Small metal workshops, farm repair shops and school workrooms cut sheet, plate and bar a few pieces at a time. They need a hand-worked bench shear for straight cuts in mild steel, softer metals and plastic, which also crops round bar. There is often no power at the bench, and a saw is slow and leaves burrs.

The user stands at a bench 900 mm high and pulls a lever. Sheet much longer than the blades must feed through in repeated strokes, with both halves passing clear. The work must not tip up while it is cut. When let go, the lever must stay raised. Owners regrind the edges themselves and then need to restore the cutting gap. The shear lives indoors among dust and oil, and one person carries it to the bench.

The maker is a steel fabrication and machining shop. It has no foundry, and tooling money covers jigs and one small mould only.

| Need | Target or limit |
|---|---|
| Yearly volume | 2,000 |
| Works cost | at most €180 |
| Mild steel sheet, 3 mm | at least 140 mm cut in one stroke, at most 300 N at the hand |
| Mild steel plate, 6 mm | at most 700 N; short bites allowed |
| Mild steel round, 13 mm | at most 700 N |
| Strength | 700 N at the grip leaves at most 0.05 mm of set at the blades |
| Mass | at most 15 kg |
| Base length; width over everything | at most 350 mm; 140 mm |
| Bench fixing | four M10 bolts |

**Design reasoning**

**What the hand has to overcome**

I start with the cuts. A 13 mm round has 133 mm² of section; at 300 MPa shear strength that is 40 kN. For 6 mm plate the edges cross at an angle, so only a triangle is cut at any moment. At 10° it measures 6²/(2 tan 10°) = 102 mm². Steel breaks before the blade is right through, so I take 60% of that at 300 MPa, about 18 kN. Both forces are estimates to be tested.

The simplest shear has its lever fixed to the blade. If the bar is cropped 45 mm from the blade's pivot, the moment is 40 kN × 45 mm = 1,800 N m, and 700 N would need a lever 2.6 m long. I need a second stage. A toothed sector would do it, but teeth cost money and clog with dust. I choose a four-bar linkage: a lever arm on its own pivot, a pair of links, and the blade.

The crank is 49 mm long, the links are 74 mm between pins, and they push the blade down 210 mm from its pivot. With the lever back, the links' line passes only 25 mm from the arm's pivot. The blade then gets 8.3 times the arm's moment. This falls to 5.4 after a third of the stroke and 4.2 after three quarters, then recovers to 4.7. The bar needs the most force and is cut first, so the crop hole goes into the blade near its pivot.

The hand's centre is 690 mm from the arm's pivot. Leaning back 31°, it is about 1.7 m above the floor on a 900 mm bench. A longer lever would ease the bar cut, but it would raise that reach and load every pin harder at full pull. I stop there.

The crop hole's place has to do the rest. At 68 mm from the blade's pivot, the bar would take about 735 N at a third of the stroke, before friction. I put the hole at 45 mm. The bar is then cut later in the stroke, so I reckon with the lowest gain: 40 kN × 45 mm / 4.2 = 428 N m at the arm. With a friction coefficient of 0.15 the four pins add about 33 N m, and 461 N m / 690 mm is about 670 N. The hole still drops 15 mm, enough to part a 13 mm bar with 1 mm of play. In return the pivot bolt takes 31 kN, where 68 mm would give it 27 kN. That is about 205 MPa on its seat in the upper plate, and more at the seat's rim.

**A frame that lets the sheet through**

The blades work side by side, so the frame needs two planes. The near half of the sheet runs over the lower plate. The far half is bent down and must pass under whatever joins the two planes.

Milling this from one block would start with about 295 × 200 × 55 mm, or 25 kg of steel, most of it turned to chips. A casting needs a foundry. I weld two S355 plates instead. The lower plate is 25 mm thick and keeps a wedge-shaped neck, 10 mm thick and 82 mm long, standing at its rear. The upper plate is 20 mm thick and is welded to the neck with full penetration. Behind a short, steeper lead-in, the underside of both is one ramp at about 16°, with no step to catch the strip.

The frame is stress relieved after welding. Only then are the sliding face, bores and blade seat finished, because the blade gap depends on them. Facing leaves the upper plate 18 mm thick. Two laser-cut feet, 5 mm thick, carry the bench holes at 260 × 88 mm. A 700 N pull tips the frame with about 620 N m about its front edge, or 1.1 kN on each rear bolt.

**Edges, gap and bar die**

A straight upper edge would change its angle to the lower one by the blade's whole swing, 19°. It would push the sheet out at first and cut too flat later. I arch the edge to a radius of about 603 mm, which holds the angle between 10° and 14°.

Both blades are O1 tool steel at 57 HRC right through, so they can be reground. They are 11.5 mm thick, with 8° of relief. Tool steel goes only into the blades and the bar die, which serves the cost aim. The lower blade sits on a ledge, so its screws do not carry the cut. A 1 mm stainless shim behind it sets a gap of 0.15 mm, and another thickness restores the gap after grinding.

The bar passes through a 14 mm hole in the blade and a hardened die pressed into the upper plate. With the lever raised, the two are in line. The cropping force stays inside the upper plate; only the hand's pull reaches the neck.

**Pins without side play**

At 700 N with the blade blocked at the start, the links carry 700 × 690/25 = 19 kN. They are 8 mm tempered 42CrMo4, one each side of arm and blade, so their bolts work in double shear. They are curved because the far one lies in the plane of the upper plate and must pass its nose.

Side play would let the upper blade run onto the lower. A shoulder that seats would fix the play at whatever the tolerances give. So every journal ends 1 mm short. The two pivot bolts screw into the upper plate until the play is gone, and a nut jams them. The link bolts are drawn up by lock nuts. The same bolts later take up wear.

The arm is 15 mm S355 with its hub faced to 11.5 mm. A slot holds the handle on both edges, so the two screws only clamp. The handle is a 28 × 8 mm bar. Where it leaves the arm it sees 700 × 561 mm = 393 N m, or 376 MPa. S355 would yield, so this is tempered 42CrMo4 too.

**Stops, spring and hold-down**

Raised, the blade's back rests on a flat of the arm's hub. This also lines up the crop hole. After 97° of lever travel, a spur on the far link lands on the upper plate. The links are then 7 mm above the lower edge, 1 mm clear of 6 mm plate.

A torsion spring of 5 mm wire pushes the upper link pin up. At the bottom it gives 12 N m, about 155 N on a 49 mm crank, or 7.6 N m. Handle, links and blade need about 6 N m. The spring's coil sits on a post that also carries the hold-down, so one turned piece does both jobs.

The hold-down is a 50 mm disc on an M12 × 1.5 screw. The thread locks itself, and it clears work up to 20 mm above the edge. I allow 1,400 N at the disc's rim, again an estimate. This puts about 340 MPa into the thread root, which would leave little in hand for C45. The rod is therefore tempered 42CrMo4 like the handle, and its weld at the disc is preheated and then tempered.

When nobody is there, a padlocked pin holds the blade up. In the crop hole, a 700 N pull on the lever would load it with 89 kN and overload the pivot bolt too. So blade and upper plate have a 13 mm hole of their own, 110 mm from the pivot, which lines up when the lever is raised. There the pin takes 36 kN. It is 12 mm thick, of tempered 42CrMo4, and sees about 320 MPa in shear. It comes loose in the box, with a head at one end and a cross hole for the padlock at the other.

**Buying and putting together**

Screws, nuts, washers and the hardened rings under the pivot heads are standard parts. The grip takes the one mould.

1. Weld, stress relieve, machine and powder coat the frame, keeping running faces bare.
2. Press in the die; screw in the lower blade and shim.
3. Mount the upper blade, then the arm, each with ring, bolt and jam nut.
4. Fit links and bolts, and draw up the lock nuts until the play is gone and the lever still moves freely.
5. Hook on the spring, put the post with its hold-down through the coil, and tighten its nut.
6. Screw on the handle, push on the grip, check the gap and cut a trial sheet.

**Against the brief**

- Volume: 2,000 a year suits laser-cut plate, jigs and bar work.
- Cost: not costed, so €180 isn't shown; it must be priced before release. Stock plate, a welded frame and little tool steel serve it.
- 3 mm sheet: length met, about 164 mm in one stroke. The force works out near 250 N before friction; to be tested.
- 6 mm plate: about 590 N before friction with the cut 100 mm from the pivot; to be tested. Beyond about 115 mm the pull passes 700 N, so plate is cut in bites of some 30 mm.
- 13 mm round: about 670 N with friction, at the linkage's lowest gain. That leaves little in hand, and the 40 kN is an estimate; to be tested.
- Strength: to be tested. I expect local yielding at the neck and throat, and about 0.02 mm of set. The pivot bolt's seat must be checked as well, after cropping bar. A bar too hard to cut would make that seat yield, at about 390 MPa under 60 kN, so the limit isn't shown there.
- Mass: 12.4 kg of 15 kg without the guard, which may weigh up to 2.6 kg; open until that is laid out.
- Base and width: base met, 295 mm. The width is 118 mm without the guard, which must be laid out to stay within 140 mm.
- Bench fixing: met, four 11 mm holes.
- Long sheet: both halves have a clear path through the frame. Behind it the far half slopes down onto the bench and must slide on, so feeding is to be tested, also with narrow trims.
- Lever staying up: the spring has about 1.3 times the moment needed; to be tested with stiff grease.
- Work tipping up: missed for narrow 6 mm flat bar. The disc begins 116 mm from the pivot, beyond where 700 N cuts such bar, and the blade lets it in to 71 mm. Under 45 mm wide, it isn't held, nor is wider plate at its last bite, so the disc must give way to a foot that reaches further back. The post's M12 stud must also be worked out, for 99 N m.
- Dust and oil: the NBR grip stands oil, but the pins have no seals; their wear is to be tested.

Besides the hold-down, three weak spots remain. The blades have no guard: I rely on the sprung lever and the hold-down, and the handle should come off when the shear is left. A fixed guard must cover the blades on both sides and in front, down to just above 6 mm plate; it adds weight, width and cost. On the far side it must stay open below, where the cut strip is pushed down, and a warning alone won't keep fingers out there: the guard's reach past the blades has to be worked out. The side play depends on the fitter's feel, so a largest play must be set and gauged. And a bar too hard to cut can overload the pivot bolt. Just past the hole's play the blade still gets 7.2 times the arm's moment, so 700 N gives 483 N m × 7.2 / 45 mm = 77 kN at the bar and about 60 kN on the bolt. A mark beside the crop hole must limit it to mild steel and softer metals, and the seat needs a longer journal or a hardened bush.

The model that follows doesn't have the guard, the loose pin or the mark yet, and all three hold up its release, as do the pivot bolt's seat and the hold-down. Next:

1. Draw the pin and the mark. Lay out the guard, clear of links, spring, hold-down and the holes for bar and pin, and try it with long sheet and, above the work, with a test finger.
2. Strengthen the pivot bolt's seat. Measure the pull on 13 mm bar, then look for set there.
3. Redraw the hold-down's foot, then load it with 1,400 N at the rim.

design.py (build123d, millimetres) builds the pieces and their assembly, and ends with product, the parts list, where each made piece names the folder of its shop programs. Its other words: bodies: what moves as one, the first standing still; joins: how the copies of a body hold; joints: a tree, each at 0 in the pose drawn; holds_by: the pair that keeps a setting, or hand, or load; stops: copies that meet at the end of a range; loops: pins that close a linkage; springs: their two ends; order: each copy with the way it comes from, and how far; show: about six seconds of the product at work; stands: false if it is held, hung or bolted down; mounted: what a wall, door or bench holds; yearly: how many are made in a year; spec: the ratings, loads, sizes and flows of such a product; turn: leaves its place by turning.

FILE: design.py
"""Manual lever plate shear with 200 mm blades."""

from math import acos, asin, atan2, degrees, radians, tan

from build123d import *


# Plates are drawn flat with their far face on z = 0. In the product, y = 0 is the far face of the lower plate.
RUN = 0.05  # play of the journals in their H7 bores
SIDE = 0.02  # left at each running face once the bolts have taken up the side play
EDGE_R, CHAMFER = 2, 1  # corners that hands meet; ends of turned pieces

# Feet and lower plate
LENGTH = 295
FOOT_W, FOOT_L, FOOT_T = 42, 112, 5
FOOT_CORNER = (15, 20)
BENCH_HOLE, BENCH_X, BENCH_Y = 11, 260, 88  # M10 bench bolts, ISO 273 medium
LOWER_H, LOWER_T = 70, 25
TABLE = FOOT_T + LOWER_H
NECK_L, NECK_T = 82, 10  # the offset to the upper plate is a wedge that is left standing on the lower one

# Upper plate
PIVOT, AXLE, POST = Vector(68, 120), Vector(245, 197), Vector(209, 192)  # of blade, arm and hold-down
BACK = [(0, 133), (98, 205)]
UPPER_T, FACING, WELD_LEG = 20, 2, 8  # above the neck's fillet weld it is faced on the finished frame
FACED_T = UPPER_T - FACING
FACE_Y, FRAME_Y = NECK_T + FACING, NECK_T + UPPER_T
FOOT_Y = (FRAME_Y - LOWER_T) / 2  # the feet lie centred under the frame
WELD_ROOT, WELD_BEVEL = 3, 35  # root face and degrees of the groove for the neck's weld
RAMP = [(0, 42), (71, 63), (85, 76)]  # a lead-in turns the cut strip down, and it runs on under the neck at the blades' own angle
THROAT, THROAT_R = [(85, 93), (130, 93)], 15
NOSE_R, CHIN, CHIN_R = 18, (232, 117), 10
DIE_D, DIE_BORE, DIE_COLLAR, DIE_COLLAR_T, DIE_TIGHT = 25, 14, 29.8, 3, 0.06
DIE_RECESS, DIE_ROOT_R = 30, 0.6

# Blades
KNIFE_L, KNIFE_H, KNIFE_T = 200, 30, 11.5  # lower blade
KNIFE_X, EDGE_Z = LENGTH - KNIFE_L, TABLE + 2
KNIFE_Z = EDGE_Z - KNIFE_H
SCREW, SCREW_HOLE = 10, 11  # ISO 273 medium
KNIFE_SCREWS = [(30 + 52 * i, KNIFE_H / 2) for i in range(4)]
BLADE_T, BLADE_R = 11.5, 20  # upper blade; the arm's hub and crank are as thick
RELIEF = 8  # degrees of bevel behind both cutting edges
BLADE_EDGE = [(25, -53), (120, -46), (228, -19)]  # heel, middle and tip of the arch, from the pivot
BLADE_REACH, HEEL_R, TIP_R = 210, 22, 10
SHUT = -6.3  # degrees: the edges have crossed to the tip, and the links stay 7 above them
ROD_AT, ROD_HOLE, CROP_FORCE = (44, -9), 14, 40000  # crops 13 round mild steel; newtons
LOCK_AT, LOCK_HOLE = (110, -8), 13  # a loose 12 mm pin with a padlock holds the raised blade here
SHEAR_FORCE, SHEAR_REACH = 18000, 100  # shears 6 mild steel plate this far from the pivot; newtons
GAP, SHIM_T, SHIM_H = 0.15, 1, 24  # a thicker or thinner shim sets the gap between the blades
BLADE_Y = FACE_Y - SIDE
KNIFE_Y = BLADE_Y - BLADE_T - GAP
SEAT_DEPTH, SEAT_R = KNIFE_T + SHIM_T - KNIFE_Y, 8

# Arm (y along the handle), links, handle
HUB_R, LOBE_R, CRANK = 16, 13, Vector(41, 27)
HUB_FLAT = 15  # the upper stop's face, from the bore's centre
ARM_T, ARM_TOP, ARM_REAR, ARM_FRONT, ARM_CROOK, CROOK_R = 15, 129, -8, 28, 61, 4
HANDLE_W, HANDLE_T, HANDLE_R, HANDLE_L, HANDLE_X = 28, 8, 0.5, 713, 5
HANDLE_Y = 42  # its end behind the arm, where the arm's full thickness begins
HANDLE_SCREWS = [(HANDLE_X, 77), (HANDLE_X, 112)]
SLOT_W, SLOT_DEPTH, SLOT_R, SLOT_REAR = HANDLE_W + 0.1, 5, 8, 80  # for the handle; its rear wall ends at SLOT_REAR
SLOT_Z = BLADE_T - ARM_T + SLOT_DEPTH
GRIP_L, GRIP_WALL, GRIP_DRAFT, GRIP_STRETCH = 136, 4, 0.6, 0.8
LINK_L, LINK_T, EYE_R, LINK_BACK, LINK_BELLY = 74, 8, 13, 21, 1  # both are reamed in one jig; back and belly: from the line of the eyes
SPUR_L, SPUR_W, SPUR_ANGLE, PAD_W = 29, 8, -63, 13  # the lower stop: a spur on the far link and its pad on the upper plate
FAR_LINK_Y = BLADE_Y + SIDE + LINK_T
NEAR_LINK_Y = BLADE_Y - BLADE_T - SIDE

# ISO 4017 heads and ISO 4032 nuts: across flats, head, nut
METRIC = {10: (16, 6.4, 8.4), 12: (18, 7.5, 10.8), 14: (21, 8.8, 12.8)}
PITCH = 1.5  # of all threads, ISO 261
LOCK_NUT = (8, 11.9)  # ISO 7040 M10: hexagon, whole height
# Washers: bore, outside, thickness
SPRING_WASHER, LINK_WASHER = (10.2, 18.1, 1.8), (10.5, 20, 2)  # DIN 128 and ISO 7089
PIVOT_RING, AXLE_RING = (18, 25, 1.5), (16, 22, 1.2)  # hardened DIN 988 support rings under the heads
# No journal's end seats. Blade and arm bolts screw into the upper plate until the side play is gone, and a nut jams them;
# the link bolts pass through both links, and a lock nut draws these up
SPIGOT, TAKE_UP = 9.5, 1  # depth of the journals' seats in the upper plate; room beyond a journal's end
# Bolts: thread, journal, the journal's length, whole length
PIVOT_BOLT = (14, 18, PIVOT_RING[2] + BLADE_T + SPIGOT - TAKE_UP, 46)
AXLE_BOLT = (12, 16, AXLE_RING[2] + BLADE_T + SPIGOT - TAKE_UP, 44)
LINK_BOLT = (10, 13, 2 * LINK_T + BLADE_T - TAKE_UP, 44)
THREAD_RELIEF, UNDERCUT = (2.3, 3), (0.5, 1)  # grooves behind the thread and under the head: off the diameter, width
PIVOT_BOLT_Y, AXLE_BOLT_Y = (NEAR_LINK_Y - ring[2] for ring in (PIVOT_RING, AXLE_RING))
LINK_BOLT_Y = NEAR_LINK_Y - LINK_T

# Hold-down
POST_D, POST_L = 18, 56
ARBOR_D, ARBOR_L = 20, 39  # inside the spring's coil
POST_THREAD, POST_HOLE, POST_STUD = 12, 13, 32  # a nut draws the post tight on the bare, faced plate
ROD_THREAD, ROD_D, ROD_L, ROD_THREAD_L, ROD_Y = 12, 11, 146, 60, -34  # rolled thread
DISC_D, DISC_T, DISC_LIFT = 50, 5, 1.5
DISC_HOLE = ROD_D + 0.4  # the rod is welded in

# Return spring, of EN 10270-1 DH wire: 12 N m and 990 MPa when shut
WIRE, COIL_R, COIL_PITCH, COIL_TURN, LEG_L = 5, 14, 5.2, 2340, 106
TANG_R, TANG_L, TANG_HOLE, TANG_SINK, COIL_Z = 9, 7, 6, 14, 3  # the tang hooks into the upper plate
PRELOAD = 12  # degrees by which it is wound up when fitted
LEG_Z = COIL_Z + COIL_PITCH * COIL_TURN / 360
CAP_D, CAP_H, GROOVE_D, GROOVE_W, SOCKET, SOCKET_DEPTH = 16, 22, 10, 5.5, 6, 4  # head of the spring bolt
GROOVE_Z = LINK_BOLT_Y - (FACE_Y - LEG_Z)


def polar(length, angle):
    return Vector(length, 0).rotate(Axis.Z, angle)


def heading(vector):
    return degrees(atan2(vector.Y, vector.X))


def tangent(a, ra, b, rb):
    """The ends of the line that runs from circle a to circle b and has both on its left."""
    way = Vector(b) - Vector(a)
    out = polar(1, heading(way) - degrees(acos((ra - rb) / way.length)))
    return [Vector(a) + out * ra, Vector(b) + out * rb]


def linkage(blade_angle):
    """For an angle of the blade: its link pin, the arm's link pin, and the angles of arm and links."""
    low = PIVOT + polar(BLADE_REACH, blade_angle)
    span, crank = (low - AXLE).length, CRANK.length
    angle = heading(low - AXLE) + degrees(acos((crank**2 + span**2 - LINK_L**2) / (2 * crank * span)))
    high = AXLE + polar(crank, angle)
    return low, high, angle - heading(CRANK), heading(low - high)


def spur_end(width):
    """The ends of the lower stop's face, in the link's coordinates."""
    return [Vector(SPUR_L, side * width / 2).rotate(Axis.Z, SPUR_ANGLE) for side in (1, -1)]


# Open, the blade's back rests on the flat of the arm's hub; shut, the far link's spur lands on the upper plate's pad.
OPEN = heading(AXLE - PIVOT) - degrees(asin((BLADE_R + HUB_FLAT) / (AXLE - PIVOT).length))
LOW_PIN, HIGH_PIN, LEAN, LINK_ANGLE = linkage(OPEN)
_, SHUT_PIN, SHUT_LEAN, SHUT_LINK = linkage(SHUT)
STROKE = LEAN - SHUT_LEAN
PAD = [SHUT_PIN + end.rotate(Axis.Z, SHUT_LINK) for end in (spur_end(SPUR_W)[0], spur_end(PAD_W)[1])]
WELD_FACE = Pos(0, TABLE - WELD_ROOT, UPPER_T) * Rot(WELD_BEVEL, 0, 0)
DIE = PIVOT + Vector(ROD_AT).rotate(Axis.Z, OPEN)
LOCK = PIVOT + Vector(LOCK_AT).rotate(Axis.Z, OPEN)
# The spring's leg runs from the top of the coil to the underside of the groove in the spring bolt.
LEG_ANGLE = heading(HIGH_PIN - POST) - degrees(asin((COIL_R + (GROOVE_D + WIRE) / 2) / (HIGH_PIN - POST).length))
COIL_START = LEG_ANGLE + 90 + COIL_TURN
TANG = polar(COIL_R, COIL_START) + polar(TANG_R, COIL_START + 90)


def corners(sketch, *points):
    return [sketch.vertices().sort_by_distance(point)[0] for point in points]


def rim(part, d, z):
    return [e for e in part.edges().filter_by(GeomType.CIRCLE) if abs(2 * e.radius - d) + abs(e.arc_center.Z - z) < 0.01]


def make_foot():
    with BuildPart() as foot:
        with BuildSketch() as outline:
            (dx, dy), end = FOOT_CORNER, FOOT_L / 2
            Polygon((0, -end), (FOOT_W - dx, -end), (FOOT_W, dy - end), (FOOT_W, end - dy), (FOOT_W - dx, end), (0, end), align=None)
            fillet(outline.vertices(), EDGE_R)
            with Locations(((LENGTH - BENCH_X) / 2, 0)), GridLocations(0, BENCH_Y, 1, 2):
                Circle(BENCH_HOLE / 2, mode=Mode.SUBTRACT)
        extrude(amount=FOOT_T)
    return foot.part


def upper_plate_outline():
    crown = (AXLE.X, BACK[1][1])
    with BuildSketch() as outline:
        Polygon(*RAMP, *THROAT, CHIN, PAD[0], *tangent(PAD[1], 0, AXLE, NOSE_R), crown, *BACK[::-1], align=None)
        with Locations(AXLE):
            Circle(NOSE_R)
        fillet(corners(outline, RAMP[1], *THROAT, (AXLE.X - NOSE_R, crown[1])), THROAT_R)
        fillet(corners(outline, CHIN), CHIN_R)
        fillet(corners(outline, *BACK, PAD[1]), EDGE_R)
    return outline.sketch


def neck_outline():
    with BuildSketch() as outline:
        add(upper_plate_outline())
        Rectangle(NECK_L, TABLE, align=Align.MIN, mode=Mode.INTERSECT)
    return outline.sketch


def make_lower_plate():
    with BuildPart() as plate:
        with Locations((0, FOOT_T)):
            Box(LENGTH, LOWER_H, LOWER_T, align=Align.MIN)
        extrude(neck_outline(), NECK_T, dir=(0, 0, -1))
        with BuildSketch():  # blade seat, with a round relief for the blade's corner
            with Locations((KNIFE_X, KNIFE_Z)):
                Rectangle(KNIFE_L, KNIFE_H, align=Align.MIN)
                Circle(SEAT_R, align=(Align.CENTER, Align.MIN))
        extrude(amount=SEAT_DEPTH, mode=Mode.SUBTRACT)
        with Locations((KNIFE_X, KNIFE_Z)), Locations(*KNIFE_SCREWS):
            Hole(SCREW_HOLE / 2)
    return plate.part


def make_upper_plate():
    with BuildPart() as plate:
        extrude(upper_plate_outline(), UPPER_T)
        split(bisect_by=Plane(WELD_FACE), keep=Keep.BOTTOM)
        with Locations((0, TABLE + WELD_LEG, FACED_T)):  # the face on which blade and arm slide
            Box(LENGTH, LENGTH, FACING, align=Align.MIN, mode=Mode.SUBTRACT)
        for place, (thread, journal, *_) in ((PIVOT, PIVOT_BOLT), (AXLE, AXLE_BOLT)):
            with Locations(place + (0, 0, FACED_T)):
                CounterBoreHole(thread / 2, journal / 2, SPIGOT)
        for place, d in ((POST, POST_HOLE), (LOCK, LOCK_HOLE)):
            with Locations(place):
                Hole(d / 2)
        with Locations((DIE.X, DIE.Y, FACED_T)):
            CounterBoreHole(DIE_D / 2, DIE_RECESS / 2, DIE_COLLAR_T)
        chamfer(rim(plate, DIE_D, FACED_T - DIE_COLLAR_T), CHAMFER)
        with Locations(POST + TANG + (0, 0, FACED_T)):
            CounterSinkHole(TANG_HOLE / 2, TANG_SINK / 2, counter_sink_angle=90)
    return plate.part


def turned(*profile):
    """A round piece from its half section: (diameter, z) points."""
    with BuildPart() as piece:
        with BuildSketch(Plane.XZ) as section:
            with BuildLine():
                Polyline(*[(d / 2, z) for d, z in profile], close=True)
            make_face()
        revolve(section.sketch, Axis.Z)
    return piece.part


def make_rod_die():
    seat, neck = DIE_D + DIE_TIGHT, FACED_T - DIE_COLLAR_T
    body = turned((DIE_BORE, 0), (seat - CHAMFER, 0), (seat, CHAMFER), (seat, neck), (DIE_COLLAR, neck), (DIE_COLLAR, FACED_T), (DIE_BORE, FACED_T))
    with BuildPart() as die:
        add(body)
        fillet(rim(die, seat, neck), DIE_ROOT_R)
    return die.part


def make_lower_blade():
    with BuildPart() as blade:
        with BuildSketch(Plane.YZ):  # the top falls away from the cutting edge
            Polygon((0, 0), (KNIFE_H, 0), (KNIFE_H - KNIFE_T * tan(radians(RELIEF)), KNIFE_T), (0, KNIFE_T), align=None)
        extrude(amount=KNIFE_L)
        with Locations(*KNIFE_SCREWS):
            Hole(SCREW / 2)
    return blade.part


def make_shim():
    with BuildPart() as shim:
        with BuildSketch():
            with Locations((KNIFE_L / 2, KNIFE_H / 2)):  # clear of the seat's ledge
                Rectangle(KNIFE_L, SHIM_H)
            with Locations(*KNIFE_SCREWS):
                Circle(SCREW_HOLE / 2, mode=Mode.SUBTRACT)
        extrude(amount=SHIM_T)
    return shim.part


def upper_blade_outline(stock=0):
    heel, middle, tip = [(x, y - stock) for x, y in BLADE_EDGE]
    with BuildSketch() as outline:
        with BuildLine():
            ThreePointArc(heel, middle, tip)
            Polyline(tip, (tip[0], BLADE_R), (0, BLADE_R))
            ThreePointArc((0, BLADE_R), (-BLADE_R, 0), (0, -BLADE_R))
            Polyline((0, -BLADE_R), (heel[0], -BLADE_R), heel)
        make_face()
        fillet(corners(outline, (heel[0], -BLADE_R)), HEEL_R)
        fillet(corners(outline, (tip[0], BLADE_R)), TIP_R)
    return outline.sketch


def make_upper_blade():
    arch = Edge.make_three_point_arc(*BLADE_EDGE)
    with BuildPart() as blade:
        extrude(upper_blade_outline(), BLADE_T)
        with BuildPart(mode=Mode.INTERSECT), Locations(arch.arc_center):  # bevel behind the cutting edge
            Cone(arch.radius - BLADE_T * tan(radians(RELIEF)), arch.radius, BLADE_T, align=(Align.CENTER, Align.CENTER, Align.MIN))
        for place, d in (((0, 0), PIVOT_BOLT[1]), (ROD_AT, ROD_HOLE), (LOCK_AT, LOCK_HOLE), ((BLADE_REACH, 0), LINK_BOLT[1])):
            with Locations(place):
                Hole(d / 2)
    return blade.part


def arm_outline():
    crook, front, rear = (ARM_FRONT, ARM_CROOK), (ARM_FRONT, ARM_TOP), (ARM_REAR, ARM_TOP)
    with BuildSketch() as outline:
        Polygon(*tangent((0, 0), HUB_R, CRANK, LOBE_R), *tangent(CRANK, LOBE_R, crook, 0), front, *tangent(rear, 0, (0, 0), HUB_R), align=None)
        Circle(HUB_R)
        with Locations(CRANK):
            Circle(LOBE_R)
        with Locations(Rot(0, 0, OPEN - LEAN) * Pos(0, -HUB_FLAT)):
            Rectangle(HUB_R, HUB_R, align=(Align.CENTER, Align.MAX), mode=Mode.SUBTRACT)
        fillet(corners(outline, crook), CROOK_R)
        fillet(corners(outline, front, rear), EDGE_R)
    return outline.sketch


def make_arm():
    with BuildPart() as arm:
        extrude(arm_outline().moved(Pos(0, 0, BLADE_T - ARM_T)), ARM_T)
        with Locations((0, HANDLE_Y)):  # hub and crank are faced
            Box(ARM_TOP, ARM_TOP, ARM_T, align=(Align.CENTER, Align.MAX, Align.MAX), mode=Mode.SUBTRACT)
        with BuildSketch(Plane.XY.offset(SLOT_Z)):  # the handle bears on the slot's front wall at the top, and on its rear wall at the bottom
            with Locations((HANDLE_X, HANDLE_Y - SLOT_R)):
                RectangleRounded(SLOT_W, ARM_TOP, SLOT_R, align=(Align.CENTER, Align.MIN))
            with Locations((HANDLE_X, SLOT_REAR)):
                Rectangle(SLOT_W, ARM_TOP, align=(Align.MAX, Align.MIN))
        extrude(amount=-SLOT_DEPTH, mode=Mode.SUBTRACT)
        for places, d in (([(0, 0)], AXLE_BOLT[1]), ([CRANK], LINK_BOLT[1]), (HANDLE_SCREWS, SCREW)):
            with Locations(*places):
                Hole(d / 2)
    return arm.part


def link_outline():
    half, ends = LINK_L / 2, []
    for rise, eye in ((LINK_BACK, EYE_R), (LINK_BELLY, -EYE_R)):  # back and belly are arcs that touch both eyes
        drop = (half**2 - (rise - eye) ** 2) / (2 * (rise - eye))
        ends.append(Vector(-half, drop).normalized() * eye)
    back, belly = ends
    with BuildSketch() as outline:
        with BuildLine():
            ThreePointArc(back, (half, LINK_BACK), (LINK_L - back.X, back.Y))
            ThreePointArc(belly, (half, LINK_BELLY), (LINK_L - belly.X, belly.Y))
            eye = ThreePointArc(back, (-EYE_R, 0), belly)
            mirror(eye, Plane.YZ.offset(half))
        make_face()
    return outline.sketch


def far_link_outline():
    lower, upper = spur_end(SPUR_W)
    with BuildSketch() as outline:
        add(link_outline())
        Polygon(*tangent(lower, 0, (0, 0), EYE_R), *tangent((0, 0), EYE_R, upper, 0), align=None)
        fillet(corners(outline, (EYE_R, -EYE_R / 2)), CROOK_R)
    return outline.sketch


def make_link(outline):
    with BuildPart() as link:
        extrude(outline, LINK_T, dir=(0, 0, 1))
        with Locations((0, 0), (LINK_L, 0)):
            Hole(LINK_BOLT[1] / 2)
    return link.part


def make_near_link():
    return make_link(link_outline())


def make_far_link():
    return make_link(far_link_outline())


def make_handle():
    with BuildPart() as handle:
        with BuildSketch(Plane.XZ.offset(-HANDLE_Y)), Locations((HANDLE_X, HANDLE_T / 2)):
            RectangleRounded(HANDLE_W, HANDLE_T, HANDLE_R)
        extrude(amount=-HANDLE_L)
        with Locations(*HANDLE_SCREWS):
            Hole(SCREW_HOLE / 2)
    return handle.part


def make_grip():
    with BuildPart() as grip:
        with BuildSketch():
            RectangleRounded(HANDLE_W + 2 * GRIP_WALL, HANDLE_T + 2 * GRIP_WALL, GRIP_WALL)
        extrude(amount=GRIP_L, taper=GRIP_DRAFT)
        fillet(grip.edges().group_by(Axis.Z)[-1], EDGE_R)
        with BuildSketch():  # stretched over the handle
            RectangleRounded(HANDLE_W - GRIP_STRETCH, HANDLE_T - GRIP_STRETCH, HANDLE_R)
        extrude(amount=GRIP_L - GRIP_WALL, mode=Mode.SUBTRACT)
    return grip.part


def hexagon(flats, height, both_ends=False):
    """A hexagon with its corners chamfered at 30 degrees."""
    wide = flats * 1.2
    cut = (wide - flats) / 2 * tan(radians(30))
    foot = [(flats, 0), (wide, cut)] if both_ends else [(wide, 0)]
    cone = turned((0, 0), *foot, (wide, height - cut), (flats, height), (0, height))
    with BuildPart() as head:
        with BuildSketch():
            RegularPolygon(flats / 2, 6, major_radius=False)
        extrude(amount=height)
        add(cone, mode=Mode.INTERSECT)
    return head.part


def shank(thread, journal, length, whole):
    """Half section of a bolt from its tip up: thread, relief, the journal with its lead-in, undercut."""
    d, root, waist = journal - RUN, thread - THREAD_RELIEF[0], journal - UNDERCUT[0]
    end = -length - THREAD_RELIEF[1]
    return [(thread - 2 * CHAMFER, -whole), (thread, CHAMFER - whole), (thread, end), (root, end), (root, -length),
            (d - CHAMFER, -length), (d, CHAMFER / 2 - length), (d, -UNDERCUT[1]), (waist, -UNDERCUT[1]), (waist, 0)]


def make_shoulder_bolt(sizes):
    profile = shank(*sizes)
    pieces = [turned((0, profile[0][1]), *profile, (0, 0)), hexagon(*METRIC[sizes[0]][:2])]
    with BuildPart() as bolt:
        add(pieces)
    return bolt.part


def make_pivot_bolt():
    return make_shoulder_bolt(PIVOT_BOLT)


def make_axle_bolt():
    return make_shoulder_bolt(AXLE_BOLT)


def make_link_bolt():
    return make_shoulder_bolt(LINK_BOLT)


def make_spring_bolt():
    profile, low, high = shank(*LINK_BOLT), GROOVE_Z - GROOVE_W / 2, GROOVE_Z + GROOVE_W / 2
    cap = [(CAP_D, 0), (CAP_D, low), (GROOVE_D, low), (GROOVE_D, high), (CAP_D, high), (CAP_D, CAP_H - CHAMFER), (CAP_D - 2 * CHAMFER, CAP_H), (0, CAP_H)]
    body = turned((0, profile[0][1]), *profile, *cap)
    with BuildPart() as bolt:
        add(body)
        with Locations((0, 0, CAP_H)):  # chip room under the socket
            Hole(SOCKET / 2, SOCKET_DEPTH + 1)
        with BuildSketch(Plane.XY.offset(CAP_H)):
            RegularPolygon(SOCKET / 2, 6, major_radius=False)
        extrude(amount=-SOCKET_DEPTH, mode=Mode.SUBTRACT)
    return bolt.part


def make_post():
    stud = [(0, -POST_STUD), (POST_THREAD - 2 * CHAMFER, -POST_STUD), (POST_THREAD, CHAMFER - POST_STUD), (POST_THREAD, 0)]
    arbor = [(ARBOR_D, 0), (ARBOR_D, ARBOR_L - CHAMFER), (POST_D, ARBOR_L)]
    body = turned(*stud, *arbor, (POST_D, POST_L - CHAMFER), (POST_D - 2 * CHAMFER, POST_L), (0, POST_L))
    with BuildPart() as post:
        add(body)
        with Locations(Plane.XZ.shift_origin((0, 0, FACE_Y - ROD_Y))):
            Hole(ROD_THREAD / 2)
    return post.part


def make_rod():
    plain = ROD_L - ROD_THREAD_L
    return turned((0, 0), (ROD_D, 0), (ROD_D, plain), (ROD_THREAD, plain), (ROD_THREAD, ROD_L - CHAMFER), (ROD_THREAD - 2 * CHAMFER, ROD_L), (0, ROD_L))


def make_disc():
    with BuildPart() as disc:
        with BuildSketch():
            Circle(DISC_D / 2)
            Circle(DISC_HOLE / 2, mode=Mode.SUBTRACT)
        extrude(amount=DISC_T)
    return disc.part


def make_spring():
    start, way, up = polar(COIL_R, COIL_START) + (0, 0, COIL_Z), polar(1, COIL_START - 90), Vector(0, 0, 1)
    knee = start - (way + up) * TANG_R
    with BuildPart() as spring:
        with BuildLine() as path:
            tang = Line(knee - up * TANG_L, knee)
            TangentArc(knee, start, tangent=up)
            coil = Helix(COIL_PITCH, LEG_Z - COIL_Z, COIL_R, (0, 0, COIL_Z), lefthand=True, mode=Mode.PRIVATE).rotate(Axis.Z, COIL_START)
            add(coil)
            Line(coil @ 1, coil @ 1 + polar(LEG_L, LEG_ANGLE))
        with BuildSketch(Plane(tang @ 0, z_dir=up)):
            Circle(WIRE / 2)
        sweep(path=path.wire())
    return spring.part


def make_screw(length):  # ISO 4017
    pieces = [hexagon(*METRIC[SCREW][:2], True), turned((0, -length), (SCREW - 1.2, -length), (SCREW, 0.6 - length), (SCREW, 0), (0, 0))]
    with BuildPart() as screw:
        add(pieces)
    return screw.part


def make_nut(thread):  # ISO 4032, on the far side
    flats, _, height = METRIC[thread]
    body = hexagon(flats, height, True)
    with BuildPart() as nut:
        add(body)
        Hole(thread / 2)
    return nut.part


def make_lock_nut():  # ISO 7040, on the far side
    flats, (body, height) = METRIC[LINK_BOLT[0]][0], LOCK_NUT
    pieces = [hexagon(flats, body, True), turned((0, body), (0.94 * flats, body), (0.8 * flats, height), (0, height))]
    with BuildPart() as nut:
        add(pieces)
        Hole(LINK_BOLT[0] / 2)
    return nut.part


def make_ring(bore, d, thickness):
    return turned((bore, 0), (d, 0), (d, thickness), (bore, thickness))


def make_spring_washer(bore, d, thickness):  # as pressed flat by its screw
    ring = make_ring(bore, d, thickness)
    with BuildPart() as washer:
        add(ring)
        Box(d, 1, thickness, align=(Align.MIN, Align.CENTER, Align.MIN), mode=Mode.SUBTRACT)
    return washer.part


def xyz(point, y):
    return [Vector(point).X, y, Vector(point).Y]


def near(point, y, angle=0):
    """Stands a piece up at a point of the side view, with its z toward the near side."""
    return Pos(*xyz(point, y)) * Rot(90, 0, 0) * Rot(0, 0, angle)


def far(point, y, angle=0):
    return near(point, y, angle) * Rot(180, 0, 0)


HANDLE_FACE = BLADE_Y - SLOT_Z + HANDLE_T
DISC_Z = EDGE_Z + DISC_LIFT
# The hold-down screws from the lower blade's bevel up to the end of its thread.
DISC_DROP = DISC_LIFT + (KNIFE_Y - ROD_Y - DISC_D / 2) * tan(radians(RELIEF))
SCREW_TURNS = [360 * rise / PITCH for rise in (-DISC_DROP, POST.Y - POST_D / 2 - (DISC_Z + ROD_L - ROD_THREAD_L))]
KNIFE_AT = Vector(KNIFE_X, KNIFE_Z)

if __name__ == "__main__":
    foot, spring_washer = make_foot(), make_spring_washer(*SPRING_WASHER)
    blade_screw, handle_screw = make_screw(25), make_screw(20)
    link_washer, link_nut = make_ring(*LINK_WASHER), make_lock_nut()
    on_handle = [AXLE + Vector(place).rotate(Axis.Z, LEAN) for place in HANDLE_SCREWS]
    grip_at = Pos(HANDLE_X, HANDLE_Y + HANDLE_L + GRIP_WALL - GRIP_L, HANDLE_T / 2) * Rot(-90, 0, 0)
    assembly = Compound(children=[
        Pos(0, FOOT_Y, 0) * foot,  # Foot-1
        Pos(LENGTH, FOOT_Y, 0) * Rot(0, 0, 180) * foot,  # Foot-2
        near((0, 0), 0) * make_lower_plate(),  # Lower plate-1
        near((0, 0), FRAME_Y) * make_upper_plate(),  # Upper plate-1
        near(DIE, FRAME_Y) * make_rod_die(),  # Rod die-1
        near(KNIFE_AT, KNIFE_Y - KNIFE_T) * make_shim(),  # Shim-1
        near(KNIFE_AT, KNIFE_Y) * make_lower_blade(),  # Lower blade-1
        *[near(KNIFE_AT + place, -LOWER_T) * spring_washer for place in KNIFE_SCREWS],  # Blade washer
        *[near(KNIFE_AT + place, -LOWER_T - SPRING_WASHER[2]) * blade_screw for place in KNIFE_SCREWS],  # Blade screw
        near(PIVOT, BLADE_Y, OPEN) * make_upper_blade(),  # Upper blade-1
        far(PIVOT, PIVOT_BOLT_Y) * make_ring(*PIVOT_RING),  # Pivot ring-1
        near(PIVOT, PIVOT_BOLT_Y, 30) * make_pivot_bolt(),  # Pivot bolt-1
        near(AXLE, BLADE_Y, LEAN) * make_arm(),  # Arm-1
        far(AXLE, AXLE_BOLT_Y) * make_ring(*AXLE_RING),  # Axle ring-1
        near(AXLE, AXLE_BOLT_Y, 30) * make_axle_bolt(),  # Axle bolt-1
        near(HIGH_PIN, NEAR_LINK_Y, LINK_ANGLE) * make_near_link(),  # Near link-1
        near(HIGH_PIN, FAR_LINK_Y, LINK_ANGLE) * make_far_link(),  # Far link-1
        near(HIGH_PIN, LINK_BOLT_Y) * make_spring_bolt(),  # Spring bolt-1
        near(LOW_PIN, LINK_BOLT_Y, 30) * make_link_bolt(),  # Link bolt-1
        near(AXLE, HANDLE_FACE, LEAN) * make_handle(),  # Handle-1
        near(AXLE, HANDLE_FACE, LEAN) * grip_at * make_grip(),  # Grip-1
        *[far(place, HANDLE_FACE) * spring_washer for place in on_handle],  # Handle washer
        *[far(place, HANDLE_FACE + SPRING_WASHER[2]) * handle_screw for place in on_handle],  # Handle screw
        near(POST, FACE_Y) * make_spring(),  # Return spring-1
        near(POST, FACE_Y) * make_post(),  # Post-1
        Pos(POST.X, ROD_Y, DISC_Z) * make_rod(),  # Hold-down rod-1
        Pos(POST.X, ROD_Y, DISC_Z) * make_disc(),  # Hold-down disc-1
        far(POST, FRAME_Y) * make_nut(POST_THREAD),  # Post nut-1
        far(PIVOT, FRAME_Y) * make_nut(PIVOT_BOLT[0]),  # Pivot nut-1
        far(AXLE, FRAME_Y) * make_nut(AXLE_BOLT[0]),  # Axle nut-1
        *[far(pin, FAR_LINK_Y) * link_washer for pin in (HIGH_PIN, LOW_PIN)],  # Link washer
        *[far(pin, FAR_LINK_Y + LINK_WASHER[2]) * link_nut for pin in (HIGH_PIN, LOW_PIN)],  # Link nut
    ])

YELLOW = "#e3c020 paint"
product = {
    "name": "Manual lever plate shear, 200 mm",
    "yearly": 2000,
    "pieces": {
        "Foot": {"folder": "foot", "material": "structural steel S355", "finish": YELLOW},
        "Lower plate": {"folder": "lower_plate", "material": "structural steel S355", "finish": YELLOW},
        "Upper plate": {"folder": "upper_plate", "material": "structural steel S355", "finish": YELLOW},
        "Rod die": {"folder": "rod_die", "material": "tool steel O1", "finish": "blackened steel"},
        "Shim": {"folder": "shim", "material": "stainless steel 304", "finish": "stainless steel"},
        "Lower blade": {"folder": "lower_blade", "material": "tool steel O1", "finish": "#66666a steel"},
        "Upper blade": {"folder": "upper_blade", "material": "tool steel O1", "finish": "#66666a steel"},
        "Arm": {"folder": "arm", "material": "structural steel S355", "finish": YELLOW},
        # Plate and bar for links, handle and hold-down rod are bought quenched and tempered, at about 30 HRC.
        "Near link": {"folder": "near_link", "material": "alloy steel 42CrMo4", "finish": YELLOW},
        "Far link": {"folder": "far_link", "material": "alloy steel 42CrMo4", "finish": YELLOW},
        "Handle": {"folder": "handle", "material": "alloy steel 42CrMo4", "finish": YELLOW},
        "Grip": {"folder": "grip", "material": "rubber NBR", "finish": "#38383e rubber"},
        "Pivot bolt": {"folder": "pivot_bolt", "material": "alloy steel 42CrMo4", "finish": "blackened steel"},
        "Axle bolt": {"folder": "axle_bolt", "material": "alloy steel 42CrMo4", "finish": "blackened steel"},
        "Link bolt": {"folder": "link_bolt", "material": "alloy steel 42CrMo4", "finish": "blackened steel"},
        "Spring bolt": {"folder": "spring_bolt", "material": "alloy steel 42CrMo4", "finish": "blackened steel"},
        "Return spring": {"folder": "return_spring", "material": "spring steel", "finish": "blackened steel"},
        "Post": {"folder": "post", "material": "steel C45", "finish": "zinc steel",
                 "threads": [{"male": False, "d": ROD_THREAD, "pitch": PITCH, "from": [0, -POST_D / 2, FACE_Y - ROD_Y], "to": [0, POST_D / 2, FACE_Y - ROD_Y]}]},
        "Hold-down rod": {"folder": "hold_down_rod", "material": "alloy steel 42CrMo4", "finish": "zinc steel",
                          "threads": [{"male": True, "d": ROD_THREAD, "pitch": PITCH, "from": [0, 0, ROD_L - ROD_THREAD_L], "to": [0, 0, ROD_L]}]},
        "Hold-down disc": {"folder": "hold_down_disc", "material": "structural steel S355", "finish": "zinc steel"},
        "Blade screw": {"bought": "ISO4017 M10x25", "finish": "blackened steel"},
        "Handle screw": {"bought": "ISO4017 M10x20", "finish": "blackened steel"},
        "Blade washer": {"bought": "spring lock washer DIN 128 A10", "material": "spring steel", "finish": "blackened steel"},
        "Handle washer": {"bought": "spring lock washer DIN 128 A10", "material": "spring steel", "finish": "blackened steel"},
        "Pivot ring": {"bought": "support ring DIN 988 SS 18x25x1.5", "material": "spring steel", "finish": "blackened steel"},
        "Axle ring": {"bought": "support ring DIN 988 SS 16x22x1.2", "material": "spring steel", "finish": "blackened steel"},
        "Pivot nut": {"bought": "ISO4032 M14x1.5", "finish": "blackened steel"},
        "Axle nut": {"bought": "ISO4032 M12x1.5", "finish": "blackened steel"},
        "Post nut": {"bought": "ISO4032 M12x1.5", "finish": "blackened steel"},
        "Link washer": {"bought": "ISO7089 M10", "finish": "blackened steel"},
        "Link nut": {"bought": "lock nut ISO 7040 M10", "material": "cold-heading steel C10C", "finish": "blackened steel",
                     "threads": [{"male": False, "d": LINK_BOLT[0], "pitch": PITCH, "from": [0, 0, 0], "to": [0, 0, LOCK_NUT[1]]}]},
    },
    "bodies": {
        "frame": ["Lower plate-1"],
        "arm": ["Arm-1", "Handle-1", "Grip-1", "Handle washer-1", "Handle washer-2", "Handle screw-1", "Handle screw-2"],
        "links": ["Near link-1", "Far link-1", "Spring bolt-1", "Link bolt-1", "Link washer-1", "Link washer-2", "Link nut-1", "Link nut-2"],
        "blade": ["Upper blade-1"],
        "hold-down": ["Hold-down rod-1", "Hold-down disc-1"],
    },
    "joins": [
        ["Foot-1", "Lower plate-1", "weld"],  # MIG fillets, in a jig
        ["Foot-2", "Lower plate-1", "weld"],
        # Full penetration: a fillet along the neck's top, then the bevel's groove is filled from below and dressed flush with the ramp
        ["Upper plate-1", "Lower plate-1", "weld"],
        ["Hold-down disc-1", "Hold-down rod-1", "weld"],  # preheated, then tempered: a fillet on top, and a run from below that is dressed flat
        ["Rod die-1", "Upper plate-1", "press"],
        ["Grip-1", "Handle-1", "press"],  # stretched on
    ],
    "joints": [
        {"name": "lever", "type": "hinge", "on": "frame", "moves": "arm", "at": xyz(AXLE, FACE_Y / 2), "axis": [0, 1, 0], "range": [0, STROKE], "holds_by": "hand"},
        {"name": "links", "type": "hinge", "on": "arm", "moves": "links", "at": xyz(HIGH_PIN, FACE_Y / 2), "axis": [0, 1, 0]},
        {"name": "blade", "type": "hinge", "on": "frame", "moves": "blade", "at": xyz(PIVOT, FACE_Y / 2), "axis": [0, 1, 0]},
        # The hold-down's thread locks itself.
        {"name": "hold-down", "type": "screw", "on": "frame", "moves": "hold-down", "at": xyz(POST, ROD_Y), "axis": [0, 0, 1], "pitch": PITCH, "range": SCREW_TURNS},
    ],
    "loops": [{"between": ["links", "blade"], "at": xyz(LOW_PIN, FACE_Y / 2), "axis": [0, 1, 0]}],
    "stops": [
        {"joint": "lever", "at": 0, "between": ["Upper blade-1", "Arm-1"]},
        {"joint": "lever", "at": STROKE, "between": ["Far link-1", "Upper plate-1"]},
        # Upward, the rod's plain shank stops against the post's thread, which is drawn at its major diameter
        {"joint": "hold-down", "at": SCREW_TURNS[0], "between": ["Hold-down disc-1", "Lower blade-1"]},
    ],
    # The long leg lifts the spring bolt. The fixed end is the tang in the upper plate; "from" names the coil's last turn
    "springs": [{"copy": "Return spring-1", "from": ["frame", xyz(POST + polar(COIL_R, LEG_ANGLE), FACE_Y - LEG_Z + COIL_PITCH * 3 / 4)],
                 "to": ["links", xyz(HIGH_PIN + polar((GROOVE_D + WIRE) / 2, LEG_ANGLE - 90), FACE_Y - LEG_Z)]}],
    "order": [
        {"group": "plates", "steps": [
            {"put": ["Lower plate-1"]},
            {"put": ["Upper plate-1"], "from": [0, 1, 0], "travel": 40}]},
        {"put": ["Foot-1", "Foot-2"]},
        {"put": ["@plates"], "from": [0, 0, 1], "travel": 20},
        {"put": ["Rod die-1"], "from": [0, -1, 0], "travel": 40},
        {"put": ["Shim-1"], "from": [0, 0, 1], "travel": 35},
        {"put": ["Lower blade-1"], "from": [0, 0, 1], "travel": 35},
        {"put": ["Blade washer-1", "Blade washer-2", "Blade washer-3", "Blade washer-4"], "from": [0, -1, 0], "travel": 10},
        {"put": ["Blade screw-1", "Blade screw-2", "Blade screw-3", "Blade screw-4"], "from": [0, -1, 0], "travel": 30},
        {"put": ["Upper blade-1"], "from": [0, 0, 1], "travel": 160},
        {"put": ["Pivot ring-1"], "from": [0, -1, 0], "travel": 10},
        {"put": ["Pivot bolt-1"], "from": [0, -1, 0], "travel": 60},
        {"put": ["Pivot nut-1"], "from": [0, 1, 0], "travel": 25},
        {"put": ["Arm-1"], "from": [0, -1, 0], "travel": 30},
        {"put": ["Axle ring-1"], "from": [0, -1, 0], "travel": 10},
        {"put": ["Axle bolt-1"], "from": [0, -1, 0], "travel": 60},
        {"put": ["Axle nut-1"], "from": [0, 1, 0], "travel": 25},
        {"put": ["Near link-1"], "from": [0, -1, 0], "travel": 20},
        {"put": ["Far link-1"], "from": [0, 1, 0], "travel": 30},
        {"put": ["Spring bolt-1", "Link bolt-1"], "from": [0, -1, 0], "travel": 50},
        {"put": ["Link washer-1", "Link washer-2"], "from": [0, 1, 0], "travel": 20},
        {"put": ["Link nut-1", "Link nut-2"], "from": [0, 1, 0], "travel": 20},
        {"put": ["Return spring-1"], "turn": {"at": xyz(POST + TANG, 0), "axis": [0, 1, 0], "angle": 3}, "from": [0, -1, 0], "travel": 50},
        {"group": "hold-down", "steps": [
            {"put": ["Hold-down disc-1"]},
            {"put": ["Hold-down rod-1"], "from": [0, 0, 1], "travel": 10},
            {"put": ["Post-1"], "from": [0, 0, 1], "travel": 50}]},
        {"put": ["@hold-down"], "from": [0, -1, 0], "travel": 80},
        {"put": ["Post nut-1"], "from": [0, 1, 0], "travel": 25},
        {"put": ["Handle-1"], "from": [0, 1, 0], "travel": 20},
        {"put": ["Handle washer-1", "Handle washer-2"], "from": [0, 1, 0], "travel": 10},
        {"put": ["Handle screw-1", "Handle screw-2"], "from": [0, 1, 0], "travel": 30},
        {"put": ["Grip-1"], "from": xyz(polar(1, 90 + LEAN), 0), "travel": GRIP_L},
    ],
    "show": [
        {"move": {"hold-down": 1080}, "seconds": 1},
        {"move": {"lever": STROKE}, "seconds": 2.5},
        {"move": {"lever": 0}, "seconds": 1.5},
        {"move": {"hold-down": 0}, "seconds": 1},
    ],
    "spec": {
        "work": [
            {"drive": "lever", "by": "arm", "out": "blade", "travel": OPEN - SHUT, "newtons": CROP_FORCE * (DIE - PIVOT).length},
            {"drive": "lever", "by": "arm", "out": "blade", "travel": OPEN - SHUT, "newtons": SHEAR_FORCE * SHEAR_REACH}],
        "loads": [{"joint": "lever", "newtons": 700},
                  {"on": "Hold-down disc-1", "newtons": 1400, "way": [0, 0, 1], "at": [POST.X, ROD_Y - DISC_D / 2, DISC_Z]}],  # the work tips up against the rim
        "size": [455, 118, 859],
        "grams": 12400,
        "mates": [["Foot-1", f"holes {BENCH_Y}"], ["Foot-2", f"holes {BENCH_Y}"]],
    },
    "stands": False,
    "mounted": ["Foot-1", "Foot-2"],
}
